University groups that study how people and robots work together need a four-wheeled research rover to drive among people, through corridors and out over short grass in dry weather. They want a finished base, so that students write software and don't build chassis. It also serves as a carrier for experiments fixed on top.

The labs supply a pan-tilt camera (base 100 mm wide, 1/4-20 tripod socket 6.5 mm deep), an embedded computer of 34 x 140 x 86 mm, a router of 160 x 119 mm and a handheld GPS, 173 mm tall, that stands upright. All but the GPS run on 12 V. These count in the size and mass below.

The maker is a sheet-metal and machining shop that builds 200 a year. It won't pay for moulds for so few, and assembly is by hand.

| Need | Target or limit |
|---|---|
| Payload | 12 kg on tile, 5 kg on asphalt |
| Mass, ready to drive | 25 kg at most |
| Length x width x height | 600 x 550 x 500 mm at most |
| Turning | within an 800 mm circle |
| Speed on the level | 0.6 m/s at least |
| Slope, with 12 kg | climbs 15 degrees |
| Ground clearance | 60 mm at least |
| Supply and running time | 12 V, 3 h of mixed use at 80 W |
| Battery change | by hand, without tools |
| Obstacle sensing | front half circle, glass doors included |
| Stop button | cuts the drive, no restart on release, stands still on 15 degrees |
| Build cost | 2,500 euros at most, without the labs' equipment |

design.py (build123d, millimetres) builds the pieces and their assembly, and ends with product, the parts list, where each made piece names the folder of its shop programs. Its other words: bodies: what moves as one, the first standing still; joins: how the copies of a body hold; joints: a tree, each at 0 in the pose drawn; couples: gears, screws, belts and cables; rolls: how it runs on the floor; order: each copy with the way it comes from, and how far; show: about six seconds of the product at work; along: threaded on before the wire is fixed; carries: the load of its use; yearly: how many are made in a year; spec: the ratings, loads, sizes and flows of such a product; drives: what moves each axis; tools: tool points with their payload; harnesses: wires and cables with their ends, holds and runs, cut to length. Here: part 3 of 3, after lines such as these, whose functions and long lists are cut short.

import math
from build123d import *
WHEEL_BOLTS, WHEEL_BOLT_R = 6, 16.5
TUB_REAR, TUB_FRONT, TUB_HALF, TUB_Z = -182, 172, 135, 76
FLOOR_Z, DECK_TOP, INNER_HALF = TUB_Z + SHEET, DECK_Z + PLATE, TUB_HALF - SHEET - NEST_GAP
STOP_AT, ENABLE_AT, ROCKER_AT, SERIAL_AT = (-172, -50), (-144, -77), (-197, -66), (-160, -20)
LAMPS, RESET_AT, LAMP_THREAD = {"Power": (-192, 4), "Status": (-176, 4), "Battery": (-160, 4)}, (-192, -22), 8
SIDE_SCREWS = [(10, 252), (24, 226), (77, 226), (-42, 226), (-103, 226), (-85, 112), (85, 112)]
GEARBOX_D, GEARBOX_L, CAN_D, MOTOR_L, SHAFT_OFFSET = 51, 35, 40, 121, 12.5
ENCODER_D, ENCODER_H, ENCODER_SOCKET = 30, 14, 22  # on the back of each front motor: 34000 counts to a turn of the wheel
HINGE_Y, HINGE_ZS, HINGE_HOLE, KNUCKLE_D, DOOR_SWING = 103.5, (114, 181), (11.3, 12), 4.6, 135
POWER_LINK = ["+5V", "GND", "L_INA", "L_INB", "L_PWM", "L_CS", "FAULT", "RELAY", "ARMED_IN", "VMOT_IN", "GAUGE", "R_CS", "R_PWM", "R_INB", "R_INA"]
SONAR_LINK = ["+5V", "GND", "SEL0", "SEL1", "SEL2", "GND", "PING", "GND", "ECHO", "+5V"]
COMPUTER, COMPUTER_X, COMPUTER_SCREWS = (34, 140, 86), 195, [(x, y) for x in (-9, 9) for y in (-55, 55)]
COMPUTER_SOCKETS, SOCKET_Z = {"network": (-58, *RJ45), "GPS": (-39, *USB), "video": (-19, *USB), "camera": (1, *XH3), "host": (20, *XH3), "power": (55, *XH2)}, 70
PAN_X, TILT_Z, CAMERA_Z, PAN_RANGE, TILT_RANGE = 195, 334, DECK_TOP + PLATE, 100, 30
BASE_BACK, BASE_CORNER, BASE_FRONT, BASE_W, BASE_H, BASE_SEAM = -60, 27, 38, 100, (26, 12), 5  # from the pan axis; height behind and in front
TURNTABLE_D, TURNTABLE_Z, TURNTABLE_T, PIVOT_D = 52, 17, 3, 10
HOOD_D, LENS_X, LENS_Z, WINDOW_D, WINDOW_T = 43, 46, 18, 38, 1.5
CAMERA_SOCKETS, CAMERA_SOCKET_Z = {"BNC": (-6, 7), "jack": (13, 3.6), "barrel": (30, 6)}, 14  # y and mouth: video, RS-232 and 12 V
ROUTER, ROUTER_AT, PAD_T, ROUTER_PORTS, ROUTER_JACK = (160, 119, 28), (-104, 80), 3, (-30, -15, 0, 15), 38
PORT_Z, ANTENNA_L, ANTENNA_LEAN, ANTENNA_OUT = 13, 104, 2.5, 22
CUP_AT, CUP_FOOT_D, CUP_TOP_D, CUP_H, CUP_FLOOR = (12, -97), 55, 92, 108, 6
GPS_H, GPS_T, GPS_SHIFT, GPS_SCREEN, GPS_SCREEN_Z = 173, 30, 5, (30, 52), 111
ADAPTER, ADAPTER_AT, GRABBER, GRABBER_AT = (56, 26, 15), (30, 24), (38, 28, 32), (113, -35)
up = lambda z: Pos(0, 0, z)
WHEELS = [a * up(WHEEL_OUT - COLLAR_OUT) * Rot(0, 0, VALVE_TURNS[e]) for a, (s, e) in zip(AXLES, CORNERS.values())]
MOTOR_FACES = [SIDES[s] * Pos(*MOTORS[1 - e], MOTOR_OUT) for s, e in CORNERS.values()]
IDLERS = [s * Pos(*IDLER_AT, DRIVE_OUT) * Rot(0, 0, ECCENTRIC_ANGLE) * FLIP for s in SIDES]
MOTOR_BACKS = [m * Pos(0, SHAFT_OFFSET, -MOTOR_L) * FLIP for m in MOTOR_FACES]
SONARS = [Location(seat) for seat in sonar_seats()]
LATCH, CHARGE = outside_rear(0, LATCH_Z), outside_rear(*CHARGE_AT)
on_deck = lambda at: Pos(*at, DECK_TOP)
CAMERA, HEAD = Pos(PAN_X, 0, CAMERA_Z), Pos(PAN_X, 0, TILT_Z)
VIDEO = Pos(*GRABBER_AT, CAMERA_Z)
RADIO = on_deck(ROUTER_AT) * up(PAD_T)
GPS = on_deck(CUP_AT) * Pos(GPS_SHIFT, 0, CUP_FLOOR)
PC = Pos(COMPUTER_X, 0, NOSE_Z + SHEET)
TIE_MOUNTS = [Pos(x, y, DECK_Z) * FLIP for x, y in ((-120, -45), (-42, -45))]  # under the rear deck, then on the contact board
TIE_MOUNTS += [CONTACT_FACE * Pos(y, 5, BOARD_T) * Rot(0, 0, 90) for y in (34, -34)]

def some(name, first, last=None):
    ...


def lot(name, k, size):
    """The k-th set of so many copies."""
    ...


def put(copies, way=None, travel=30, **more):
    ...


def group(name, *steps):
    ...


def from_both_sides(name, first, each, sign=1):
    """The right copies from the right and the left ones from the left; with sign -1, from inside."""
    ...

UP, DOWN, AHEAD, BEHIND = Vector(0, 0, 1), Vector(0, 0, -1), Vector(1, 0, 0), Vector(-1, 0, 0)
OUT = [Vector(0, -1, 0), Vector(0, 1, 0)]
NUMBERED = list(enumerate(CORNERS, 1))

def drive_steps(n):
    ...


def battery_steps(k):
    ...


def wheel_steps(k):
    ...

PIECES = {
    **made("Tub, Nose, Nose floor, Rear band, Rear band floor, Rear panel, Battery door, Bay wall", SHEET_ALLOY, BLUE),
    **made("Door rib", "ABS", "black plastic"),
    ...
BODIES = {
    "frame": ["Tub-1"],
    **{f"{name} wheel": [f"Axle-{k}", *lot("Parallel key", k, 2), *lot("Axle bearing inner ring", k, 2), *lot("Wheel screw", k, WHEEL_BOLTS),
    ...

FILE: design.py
JOINS = [
    ["Nose floor-1", "Nose-1", "weld"], ["Sonar floor-1", "Sonar band-1", "weld"], ["Rear band floor-1", "Rear band-1", "weld"],
    *[[copy, f"Outer rim-{k}", "weld"] for k, _ in NUMBERED for copy in lot("Rim stud", k, WHEEL_BOLTS)],
    *[[copy, sheet, "press"] for sheet, copies in {
        "Tub-1": some("Deck nut", 1, 10) + some("Floor standoff", 1, 10), "Nose floor-1": ["Chin standoff-1"], "Rear panel-1": some("Panel nut", 1, 4),
        **{f"Drive plate-{n}": lot("Housing nut", n, 8) + lot("Side nut", n, len(SIDE_SCREWS)) + [f"Idler stud-{n}"] for n in (1, 2)},
        "Sonar floor-1": some("Band nut", 1, 2) + some("Nose nut", 1, 2) + some("Board standoff", 1, 6), "Rear band floor-1": some("Band nut", 3, 4),
        "Bay wall-1": some("Bay nut", 1, 3) + some("Board standoff", 7, 12), "Camera plate-1": ["Camera pin-1"]}.items() for copy in copies],
    *[[copy, f"Bearing housing-{k}", "press"] for k, _ in NUMBERED for copy in lot("Axle bearing outer ring", k, 2)],
    *[[copy, f"Axle-{k}", "press"] for k, _ in NUMBERED for copy in lot("Axle bearing inner ring", k, 2)],
    *[[f"Idler bearing outer ring-{n}", f"Idler sprocket-{n}", "press"] for n in (1, 2)],
    *[[f"Idler bearing inner ring-{n}", f"Idler post-{n}", "press"] for n in (1, 2)],
    *[[f"Motor bearing outer ring-{k}", f"Motor sprocket-{k}", "press"] for k, _ in NUMBERED],
    ["Gender changer-1", "Serial socket-1", "press"],  # it holds by its pins' friction
    ["Main switch-1", "Rear deck-1", "snap"],
    *[[copy, "Contact board-1", "solder"] for copy in some("Leaf contact", 1, 6)],  # the rivet bears the spring, the solder the current
    # Glue: silicone at the transducers, hook-and-loop under the router, and self-adhesive tape elsewhere
    *[[copy, base, "glue"] for base, copies in {
        "Sonar band-1": some("Sonar transducer", 1, 8), "Battery door-1": ["Door pad-1"], "Camera plate-1": ["Video adapter-1"],
        "Contact board-1": some("Tie mount", 3, 4), **{f"Battery-{k}": [f"Pull tab-{k}"] for k in (1, 2, 3)},
        "Rear deck-1": some("Tie mount", 1, 2) + some("Router tape", 1, 2), "Router-1": some("Router tape", 1, 2), "Front deck-1": ["Cup-1", "Serial adapter-1"]}.items() for copy in copies],
    ["GPS receiver-1", "Cup-1", "rests"], *[[copy, "Battery tray-1", "rests"] for copy in some("Battery", 1, 3)],  # fingers, leaves and the door's pad hold the batteries too
]

ORDER = [
    put("Tub-1"), put(some("Deck nut", 1, 10), DOWN), put(some("Floor standoff", 1, 10), DOWN), put(some("Wear strip", 1, 2), BEHIND, 310), put(some("Strip rivet", 1, 6), DOWN),
    put(["Power board-1", "Controller board-1"], UP, 200), put(some("Board screw", 1, 10), UP), *drive_steps(1), *drive_steps(2),
    group("contacts", put("Contact board-1"), put(some("Leaf contact", 1, 6), BEHIND), put(some("Contact rivet", 1, 6), AHEAD), put(some("Tie mount", 3, 4), AHEAD)),
    group("bay end", put("Bay wall-1"), put(some("Bay nut", 1, 3), UP), put(some("Board standoff", 7, 12), BEHIND), put("@contacts", AHEAD, 50), put(some("Board screw", 17, 22), AHEAD)),
    put("@bay end", BEHIND, 190), put(some("Bay screw", 1, 3), DOWN), put("Battery tray-1", BEHIND, 170), put(some("Tray screw", 1, 4), DOWN),
    group("door", put("Battery door-1"), put(["Latch barrel-1", "Latch knob-1"], BEHIND), put("Latch nut-1", AHEAD), put("Door pad-1", AHEAD),
          put("Door rib-1", AHEAD), put(some("Rib rivet", 1, 3), AHEAD),
          *[put([f"Hinge fixed leaf-{n}", f"Hinge moving leaf-{n}"], BEHIND) for n in (1, 2)], put(some("Hinge rivet", 5, 8), BEHIND)),
    group("rear panel", put("Rear panel-1"), *from_both_sides("Panel nut", 1, 2, -1), put(["Charge socket-1", "Charge contacts-1"], BEHIND), put("Charge socket nut-1", AHEAD),
          put("@door", BEHIND), put(some("Hinge rivet", 1, 4), BEHIND), put("Latch cam-1", AHEAD), put("Latch screw-1", AHEAD)),
    *[step for k in (1, 2, 3) for step in battery_steps(k)],
    put("@rear panel", BEHIND, 40), *from_both_sides("Panel screw", 1, 2),
    group("sonar housing", put("Sonar floor-1"), put("Sonar band-1", UP, 60), *from_both_sides("Band nut", 1, 1, -1), put(some("Nose nut", 1, 2), UP), put(some("Board standoff", 1, 6), DOWN),
          *[put(f"Sonar transducer-{k}", path=[Plane(seat).z_dir * -18, UP * 60]) for k, seat in enumerate(SONARS, 1)],
          put("Sonar board-1", UP, 50), put(some("Board screw", 11, 16), UP), put(some("Deck post", 1, 2), UP, 60), put(some("Post screw", 1, 2), DOWN)),
    put("@sonar housing", UP, 80), *from_both_sides("Band screw", 1, 1),
    group("rear housing", put("Rear band floor-1"), put("Rear band-1", UP, 60), *from_both_sides("Band nut", 3, 1, -1), put(some("Deck post", 3, 4), UP, 60), put(some("Post screw", 3, 4), DOWN)),
    put("@rear housing", UP, 80), *from_both_sides("Band screw", 3, 1),
    group("rear deck", put("Rear deck-1"), *[put([f"{b} button-1", f"{b} button cap-1"], UP) for b in ("Stop", "Enable")], put(["Stop button nut-1", "Enable button nut-1"], DOWN),
          put(["Main switch-1", "Main switch rocker-1"], UP), put("Serial socket-1", UP), put(some("Jack post", 1, 2), UP), put(some("Jack post nut", 1, 2), DOWN),
          put(some("Panel lamp", 1, 3) + ["Reset button-1"], UP), put(some("Panel lamp nut", 1, 3) + ["Reset button nut-1"], DOWN), put(some("Tie mount", 1, 2), DOWN)),
    put("@rear deck", UP, 40), put(some("Deck screw", 9, 14), UP),
    group("camera foot", put("Camera plate-1"), put("Camera pin-1", UP)),
    group("camera", put("Front deck-1"), put("@camera foot", UP), put(["Camera base-1", "Camera front panel-1", "Camera yoke-1", "Camera head-1", "Lens window-1"], UP),
          put("Camera washer-1", DOWN), put("Camera screw-1", DOWN), put(["Deck grommet-1", "Video adapter-1"], UP)),
    put("@camera", UP), put(some("Deck screw", 1, 8), UP),
    group("nose", put("Nose floor-1"), put("Chin standoff-1", UP), put("Nose-1", UP), put("Computer-1", BEHIND, 70), put(some("Computer screw", 1, 4), DOWN)),
    put("@nose", AHEAD, 110), put(some("Nose screw", 1, 2) + ["Chin screw-1"], DOWN),
    *[step for k, _ in NUMBERED for step in wheel_steps(k)],
    put(some("Router tape", 1, 2), UP), put(["Router-1", "Router lid-1", "Router sockets-1", "Antenna-1"], UP), put(["Serial adapter-1", "Cup-1", "Gender changer-1"], UP),
    put(["GPS receiver-1", "GPS bezel-1", "GPS screen-1"], UP, 120),
]

# Electrics
#   PACK    12.8 V, three 7 Ah lithium iron phosphate blocks, each through its own 20 A fuse on the contact board; charged from the rear socket through a 5 A fuse (Charger)
#   VBAT    12 V 18 A, 27 A peak, from the 30 A main fuse to the power board (Battery); all five fuses face the battery door
#   +12V    2.2 A, through a slow 3.5 A fuse on the power board and the main switch (Panel): computer 0.7 A, camera 0.5 A and router 0.4 A, each fused again (Computer, Camera and Router power)
#   ARMED   12 V through the stop button; the enable button sets it and relay K3 holds it, so releasing stop starts nothing (Panel)
#   VMOT    12 V 16 A, 26 A peak, through transistor Q2, which ARMED turns on softly; the controller reads both ARMED and VMOT (Power link)
#   +5V     2 A, from the converter on the power board (Power link): controller, encoders, lamps and sonar
#   Motors: two in parallel on each side's VNH5019 bridge, 8 A, 13 A peak, through the 30 A relays K1 and K2, whose coils ARMED feeds (Motor 1 to 4)
#   Stop, main switch off or a blown fuse: K1 and K2 short the motors through 0.47 ohm, which brakes to a creep of 0.16 m/s, loaded, on 15 degrees
#   Encoders: controller (Encoder 1 and 2); lamps, reset button and serial socket: controller (Panel)
#   Transducers: sonar board (Sonar 1 to 8), timed by the controller (Sonar link)
#   Computer: controller (Host serial), camera (Camera control, Video, Video adapter lead), router (Ethernet), GPS receiver (GPS lead, Adapter lead)


def on_board(name, ref, **more):
    return {"board": f"{name} board-1", "ref": ref, "keyed": "labelled like the board", **more}


def on_unit(copy, by, place, at, out, row=(1, 0, 0), **more):
    """An end on a bought unit, in that unit's coordinates."""
    way = lambda v: list((place * Pos(*v)).position - place.position)
    return {"on": copy, "by": by, "at": list((place * Pos(*at)).position), "out": way(out), "row": way(row), **more}


def lead(name, after, start, end, way, wires=(), cover=None, holds=None, cable=None):
    """A harness with two ends; wires: (net, pin, pin, size and colour, amps)."""
    run = {"via": ["a", *[list(p) if isinstance(p, tuple) else p for p in way], "b"], **({"cover": cover} if cover else {})}
    return {"name": name, "after": after, "ends": {"a": start, "b": end}, "holds": holds or {}, "runs": [run],
            "wires": [[net, f"a.{p}", f"b.{q}", size, amps] for net, p, q, size, amps in wires], "cables": [{**cable, "from": "a", "to": "b"}] if cable else []}


def pair(plus, minus, size, amps, pins=(1, 2)):
    return [(net, pin, pin, f"{size} {colour}", amps) for net, pin, colour in zip((plus, minus), pins, ("red", "black"))]


def serial_cores(name):
    return [[net, str(pin), str(pin), colour, 0.01] for pin, (net, colour) in enumerate(((f"{name}_TX", "brown"), (f"{name}_RX", "white"), ("GND", "black")), 1)]


def on_computer(socket):
    y, plug, _ = COMPUTER_SOCKETS[socket]
    return on_unit("Computer-1", plug, PC, (-COMPUTER[0] / 2, y, SOCKET_Z), BEHIND, OUT[1], keyed="labelled like the case")


def on_camera(plug):
    return on_unit("Camera base-1", plug, CAMERA, (BASE_BACK, CAMERA_SOCKETS[plug][0], CAMERA_SOCKET_Z), BEHIND, OUT[1], keyed="labelled like the case")


def taped(k, y, dx, dz, along):
    """A hold on the can of a motor."""
    x, _, z = MOTOR_BACKS[k - 1].position
    return {"by": "tape", "on": f"Gear motor-{k}", "at": [x + dx * (CAN_D / 2 + 3.1), y, z + dz * (CAN_D / 2 + 3.1)], "along": list(along)}


COLOURS = ["red", "black", "brown", "orange", "yellow", "green", "blue", "violet", "grey", "pink", "white", "green", "yellow", "orange", "brown"]
tied = lambda k, along: {"tie": f"Tie mount-{k}", "at": list((TIE_MOUNTS[k - 1] * up(8)).position), "along": list(along)}
MOTOR_WAYS = [("J10", [60, (46, 44, 256), "can", 145], {"can": taped(3, 52, -1, 0, DOWN)}),
              ("J11", [70, (-78, 42, 258), "can", 115, (-6, 40, 245), "tie", 110, (10, 62, 135)], {"can": taped(4, 44, 0, 1, AHEAD), "tie": tied(3, DOWN)}),
              ("J20", [60, (81, -44, 256), "can", 145], {"can": taped(1, -52, 1, 0, DOWN)}),
              ("J21", [110, (-30, -36, 244), (-8, -34, 220), "tie", 110, (10, -62, 135)], {"tie": tied(4, DOWN)})]
SONAR_WAYS = [(95, (150, -78, 258)), (80, (193, -72, 258)), (80, (197, -40, 258)), (75, (202, -18, 260))]
SONAR_WAYS += [(length, (x, -y, z)) for length, (x, y, z) in SONAR_WAYS[::-1]]

HARNESSES = [
    lead("Battery", "Bay screw-1", on_board("Contact", "J1"), on_board("Power", "J1"), [95, (42, -4, 162)], pair("VBAT", "GND", "AWG12 silicone", 18, (2, 1))),
    lead("Power link", "Board screw-1", on_board("Power", "J5"), on_board("Controller", "J1"), [65, (88, -3, 122)],
         [(net, pin, pin, f"AWG{22 if pin < 3 else 26} {colour}", 1.5 if pin < 3 else 0.01) for pin, (net, colour) in enumerate(zip(POWER_LINK, COLOURS), 1)]),
    *[lead(f"Motor {k}", "Bay screw-1", on_unit(f"Gear motor-{k}", "lead", back, (0, 2.5 - CAN_D / 2, 0), UP, pitch=4), on_board("Power", ref), way,
           pair(f"{'RL'[k > 2]}_M", f"{'RL'[k > 2]}_B", "AWG16 silicone", 4), "twisted", holds) for k, (back, (ref, way, holds)) in enumerate(zip(MOTOR_BACKS, MOTOR_WAYS), 1)],

    *[lead(f"Encoder {n}", "Bay screw-1", on_unit(f"Encoder-{n}", "JST XH 4", MOTOR_BACKS[2 * n - 2], (0, ENCODER_SOCKET, ENCODER_H / 2), OUT[1]),
           on_board("Controller", f"J{n + 1}"), way,
           [(net, pin, pin, f"AWG26 {colour}", 0.05) for pin, (net, colour) in enumerate((("GND", "black"), (f"{side}_ENC_A", "yellow"), ("+5V", "red"), (f"{side}_ENC_B", "blue")), 1)], "twisted")
      for n, side, way in ((1, "R", [165, (60, 28, 180), (125, 42, 128)]), (2, "L", [135, (92, -28, 185), (128, -46, 128)]))],
    *[lead(f"Sonar {k}", "Board screw-11", on_unit(f"Sonar transducer-{k}", "solder", seat, (0, 0, -9), DOWN, pitch=6), on_board("Sonar", f"J{k}"), way,
           pair(f"SONAR{k}", "GND", "AWG26 600 V PTFE", 0.01), "twisted") for k, (seat, way) in enumerate(zip(SONARS, SONAR_WAYS), 1)],
    lead("Sonar link", "Band screw-2", on_board("Sonar", "J9", exit=[-1, 0, 0]), on_board("Controller", "J6", exit=[-1, 0, 0]), [165, (132, -16, 232), (131, -17, 200), (114, -23, 125)],
         cable={"kind": "ribbon 10-way", "cores": [[net, str(pin), str(pin), "grey", 0.1] for pin, net in enumerate(SONAR_LINK, 1)]}),
    lead("Charger", "Panel screw-3", on_unit("Charge contacts-1", "solder", CHARGE, (0, -2, -18.5), DOWN, OUT[0], pitch=4), on_board("Contact", "J2"),
         [130, (-145, -100, 200), (-114, -64, 245), "can", 150, (-20, -58, 240), (8, -72, 205)], pair("CHARGE", "GND", "AWG18 silicone", 4), "twisted",
         {"can": taped(2, -60, 0, 1, AHEAD)}),
    {"name": "Panel", "after": "Tie mount-2",
     "ends": {"main": on_unit("Main switch-1", "solder", on_deck(ROCKER_AT), (0, 0, -18.5), DOWN, OUT[1], pitch=7),
              "stop": on_unit("Stop button-1", "solder", on_deck(STOP_AT), (0, 0, -26), DOWN, OUT[1], pitch=8),
              "enable": on_unit("Enable button-1", "solder", on_deck(ENABLE_AT), (0, 0, -26), DOWN, OUT[1], pitch=8),
              "serial": on_unit("Serial socket-1", "solder", on_deck(SERIAL_AT), (0, 0, -7), DOWN,
                                pins={str(pin): [SERIAL_AT[0] + 2.77 * (pin - 3), SERIAL_AT[1], DECK_TOP - 7] for pin in (2, 3, 5)}),
              **{name: on_unit(copy, "solder", on_deck(at), (0, 0, -18), DOWN, OUT[1], pitch=4)
                 for name, copy, at in zip([*LAMPS, "reset"], some("Panel lamp", 1, 3) + ["Reset button-1"], [*LAMPS.values(), RESET_AT])},
              "board": on_board("Power", "J2", after="@rear deck"), "port": on_board("Controller", "J8", after="@rear deck")},
     "holds": {"lamps": {"at": [-174, -14, 234], "along": [0.6, -0.8, 0]}, "fan": {"at": [-140, -45, 240], "along": [1, 0, 0.6]},
               "fork": {"at": [10, -45, 182], "along": [0, 0, -1]}, "tie1": tied(1, AHEAD), "tie2": tied(2, AHEAD)},
     "runs": [["main", 75, [-180, -62, 236], "fan"], ["stop", 46, [-162, -50, 232], "fan"], ["enable", 50, [-152, -64, 232], "fan"], ["serial", 55, [-158, -32, 244], "fan"],
              *[[name, length, "lamps"] for name, length in zip([*LAMPS, "reset"], (38, 30, 34, 32))], ["lamps", 50, "fan"],
              {"via": ["fan", 34, "tie1", 80, "tie2", 120, [2, -45, 244], "fork"], "cover": "braid"}, ["fork", 105, [10, -22, 132], "board"], ["fork", 160, [50, -42, 135], [102, -44, 125], "port"]],
     "wires": [["KEY", "main.1", "board.1", "AWG22 red", 2.2], ["+12V", "main.2", "board.2", "AWG22 orange", 2.2], ["+12V", "stop.1", "board.3", "AWG22 orange", 0.2],
               ["RUN", "stop.2", "board.4", "AWG22 violet", 0.2], ["RUN", "enable.1", "board.5", "AWG22 violet", 0.2], ["ARMED", "enable.2", "board.6", "AWG22 white", 0.2],
               ["AUX_TX", "serial.2", "port.1", "AWG26 yellow", 0.01], ["AUX_RX", "serial.3", "port.2", "AWG26 green", 0.01], ["GND", "serial.5", "port.3", "AWG26 black", 0.01],
               *[wire for k, (name, net) in enumerate([(name, f"{name.upper()}_LAMP") for name in LAMPS] + [("reset", "RESET")], 2)
                 for wire in ([net, f"{name}.1", f"port.{2 * k}", f"AWG26 {COLOURS[k + 4]}", 0.01], ["GND", f"{name}.2", f"port.{2 * k + 1}", "AWG26 black", 0.01])]]},
    lead("Computer power", "Bay screw-1", on_board("Power", "J3"), on_computer("power"), [170, (90, 40, 138), (140, 54, 154)], pair("PC_12V", "GND", "AWG22", 0.7), "twisted"),
    lead("Host serial", "Bay screw-1", on_board("Controller", "J7"), on_computer("host"), [115, (135, 20, 120), (138, 20, 150)],
         [("HOST_TX", 1, 1, "AWG26 yellow", 0.01), ("HOST_RX", 2, 2, "AWG26 green", 0.01), ("GND", 3, 3, "AWG26 black", 0.01)], "twisted"),
    lead("Ethernet", "Deck screw-1", on_computer("network"), on_unit("Router sockets-1", "RJ45", RADIO, (ROUTER_PORTS[0], 2 - ROUTER[1] / 2, PORT_Z), OUT[0]),
         [315, (100, -58, 165), (74, -56, 215), (72, -56, 272), (42, -48, 296), "deck", 115, (-112, -28, 288)],  # this and the GPS lead lie loose on the deck; tape keeps them in place
         holds={"deck": {"by": "tape", "on": "Rear deck-1", "at": [-42, -34, DECK_TOP + 2.4], "along": [-1, 0, 0]}},
         cable={"kind": "blue slim Cat6 patch cable", "d": 4.2, "amps": 0.1, "finish": "#2f4fb0 plastic"}),
    lead("Router power", "Deck screw-1", on_board("Power", "J4"), on_unit("Router-1", "barrel", RADIO, (ROUTER_JACK, 2 - ROUTER[1] / 2, PORT_Z), OUT[0]),
         [365, (24, -32, 150), (66, -46, 205), (67, -46, 272), (40, -34, 292), (-45, -18, 284)], pair("RADIO_12V", "GND", "AWG22", 0.4), "sleeve"),
    lead("Adapter lead", "Deck screw-1", on_computer("GPS"), on_unit("Serial adapter-1", "lead", on_deck(ADAPTER_AT), (0, -ADAPTER[1] / 2, ADAPTER[2] / 2), OUT[0]),
         [315, (105, -40, 165), (74, -49, 215), (73, -49, 272), (66, -38, 315), (42, -22, 320), (38, -12, 292)], cable={"kind": "USB cable", "d": 3.5, "amps": 0.1, "finish": "black rubber"}),
    lead("Camera power", "Deck screw-1", on_board("Power", "J6"), on_camera("barrel"),
         [335, (76, 10, 160), (72, -42, 215), (72, -42, 272), (72, -10, 305), (88, 28, 295)], pair("CAMERA_12V", "GND", "AWG22", 0.5), "sleeve"),
    lead("Camera control", "Deck screw-1", on_computer("camera"), on_camera("jack"), [285, (120, -4, 170), (80, -44, 215), (78, -44, 272), (80, -16, 298), (92, 12, 293)],
         cable={"kind": "3x0.14 serial cable", "d": 3, "cores": serial_cores("CAMERA")}),
    lead("Video", "Deck screw-1", on_unit("Video adapter-1", "lead", VIDEO, (12, -6, GRABBER[2]), UP), on_camera("BNC"), [112, (116, -38, 332), (92, -18, 322), (88, -8, 300)],
         cable={"kind": "grey coax RG179", "d": 2.6, "amps": 0.01, "finish": "grey plastic"}),
    lead("Video adapter lead", "Deck screw-1", on_computer("video"), on_unit("Video adapter-1", "lead", VIDEO, (-10, 4, GRABBER[2]), UP),
         [280, (110, -24, 170), (82, -51, 215), (80, -51, 272), (78, -48, 312), (96, -36, 326)], cable={"kind": "USB cable", "d": 3.5, "amps": 0.2, "finish": "black rubber"}),
    lead("GPS lead", "GPS receiver-1", on_unit("GPS receiver-1", "lead", GPS, (0, GPS_T / 2, CUP_H + 2), OUT[1]),
         on_unit("Serial adapter-1", "lead", on_deck(ADAPTER_AT), (ADAPTER[0] / 2, 0, ADAPTER[2] / 2), AHEAD, OUT[1]),
         [200, (26, -44, 382), (43, -42, 363), (68, -50, 364), (60, -62, 335), (56, -78, 305), "deck", 215, (102, -80, 292), (87, -62, 322), (70, -20, 330), (80, 10, 310)],
         holds={"deck": {"by": "tape", "on": "Front deck-1", "at": [80, -90, DECK_TOP + 1.8], "along": [1, 0, 0]}},
         cable={"kind": "3x0.14 serial cable", "d": 3, "cores": serial_cores("GPS")}),
]

hinge = lambda name, at, axis=(0, 1, 0), on="frame", moves=None, **more: {"name": name, "type": "hinge", "on": on, "moves": moves or name, "at": list(at), "axis": list(axis), **more}
chained = lambda follows, drive, between, n: {"follows": follows, "drive": drive, "between": between, "belt": f"Chain-{n}"}

product = {
    "name": "Four-wheeled skid-steer research rover",
    "yearly": 200,
    "pieces": PIECES, "bodies": BODIES, "joins": JOINS, "order": ORDER, "harnesses": HARNESSES,
    "joints": [
        *[hinge(f"{name} wheel", WHEELS[k - 1].position) for k, name in NUMBERED],
        *[hinge(f"{name} motor", MOTOR_FACES[k - 1].position) for k, name in NUMBERED],
        hinge("right idler", IDLERS[0].position), hinge("left idler", IDLERS[1].position),
        hinge("pan", (PAN_X, 0, CAMERA_Z + TURNTABLE_Z), UP, moves="yoke", range=[-PAN_RANGE, PAN_RANGE]),
        hinge("tilt", HEAD.position, (0, -1, 0), "yoke", "head", range=[-TILT_RANGE, TILT_RANGE]),
        hinge("door", (TUB_REAR - KNUCKLE_D / 2, HINGE_Y, HINGE_ZS[0]), DOWN, range=[0, DOOR_SWING], after={"latch": 90}),
        hinge("latch", LATCH.position, AHEAD, "door", range=[0, 90], holds_by=["Latch knob-1", "Latch barrel-1"]),
    ],
    "couples": [
        *[chained(f"{side} rear wheel", f"{side} front wheel", lot("Axle sprocket", n, 2)[::-1], n) for n, side in ((1, "right"), (2, "left"))],
        *[chained(f"{name} motor", f"{name} wheel", [f"Motor sprocket-{k}", f"Axle sprocket-{k}"], (k + 1) // 2) for k, name in NUMBERED],
        *[{**chained(f"{side} idler", f"{side} front wheel", [f"Idler sprocket-{n}", f"Axle sprocket-{2 * n - 1}"], n), "crossed": True} for n, side in ((1, "right"), (2, "left"))],
    ],
    "drives": [  # each motor gives 3.4 N m at 81 rpm through 15:20 at 97%, so 8.8 N m a side and 0.7 m/s; the controller limits the peak
        *[{"joint": f"{name} wheel", "by": [f"Gear motor-{k}", f"Gear motor shaft-{k}"], "rated": 4.4, "peak": 7, "speed": 365} for k, name in NUMBERED],
        {"joint": "pan", "by": ["Camera base-1", "Camera yoke-1"], "rated": 0.045, "peak": 0.13, "speed": 80},
        {"joint": "tilt", "by": ["Camera yoke-1", "Camera head-1"], "rated": 0.06, "peak": 0.18, "speed": 50},
    ],
    "rolls": {"along": [1, 0, 0], "wheels": [[f"{name} wheel", f"Tyre-{k}"] for k, name in NUMBERED]},
    "tools": [{"on": "Front deck-1", "at": [0, 0, DECK_TOP], "payload_kg": 12}, {"on": "Lens window-1", "at": [PAN_X + LENS_X - WINDOW_T, 0, TILT_Z + LENS_Z], "payload_kg": 0}],
    "carries": [{"on": ["Front deck-1", "Rear deck-1"], "newtons": 120}],
    "show": [
        {"move": {"roll": 450}, "seconds": 1.5}, {"move": {"pan": -90, "tilt": 20}, "seconds": 1.2}, {"move": {"pan": 60, "tilt": -20}, "seconds": 1.9},
        {"move": {"roll": 0, "pan": 0, "tilt": 0}, "seconds": 1.5},
    ],
    "spec": {"size": [512, 488, 453], "grams": 19500, "volts": 12, "watts": 80, "run_hours": 3},
}
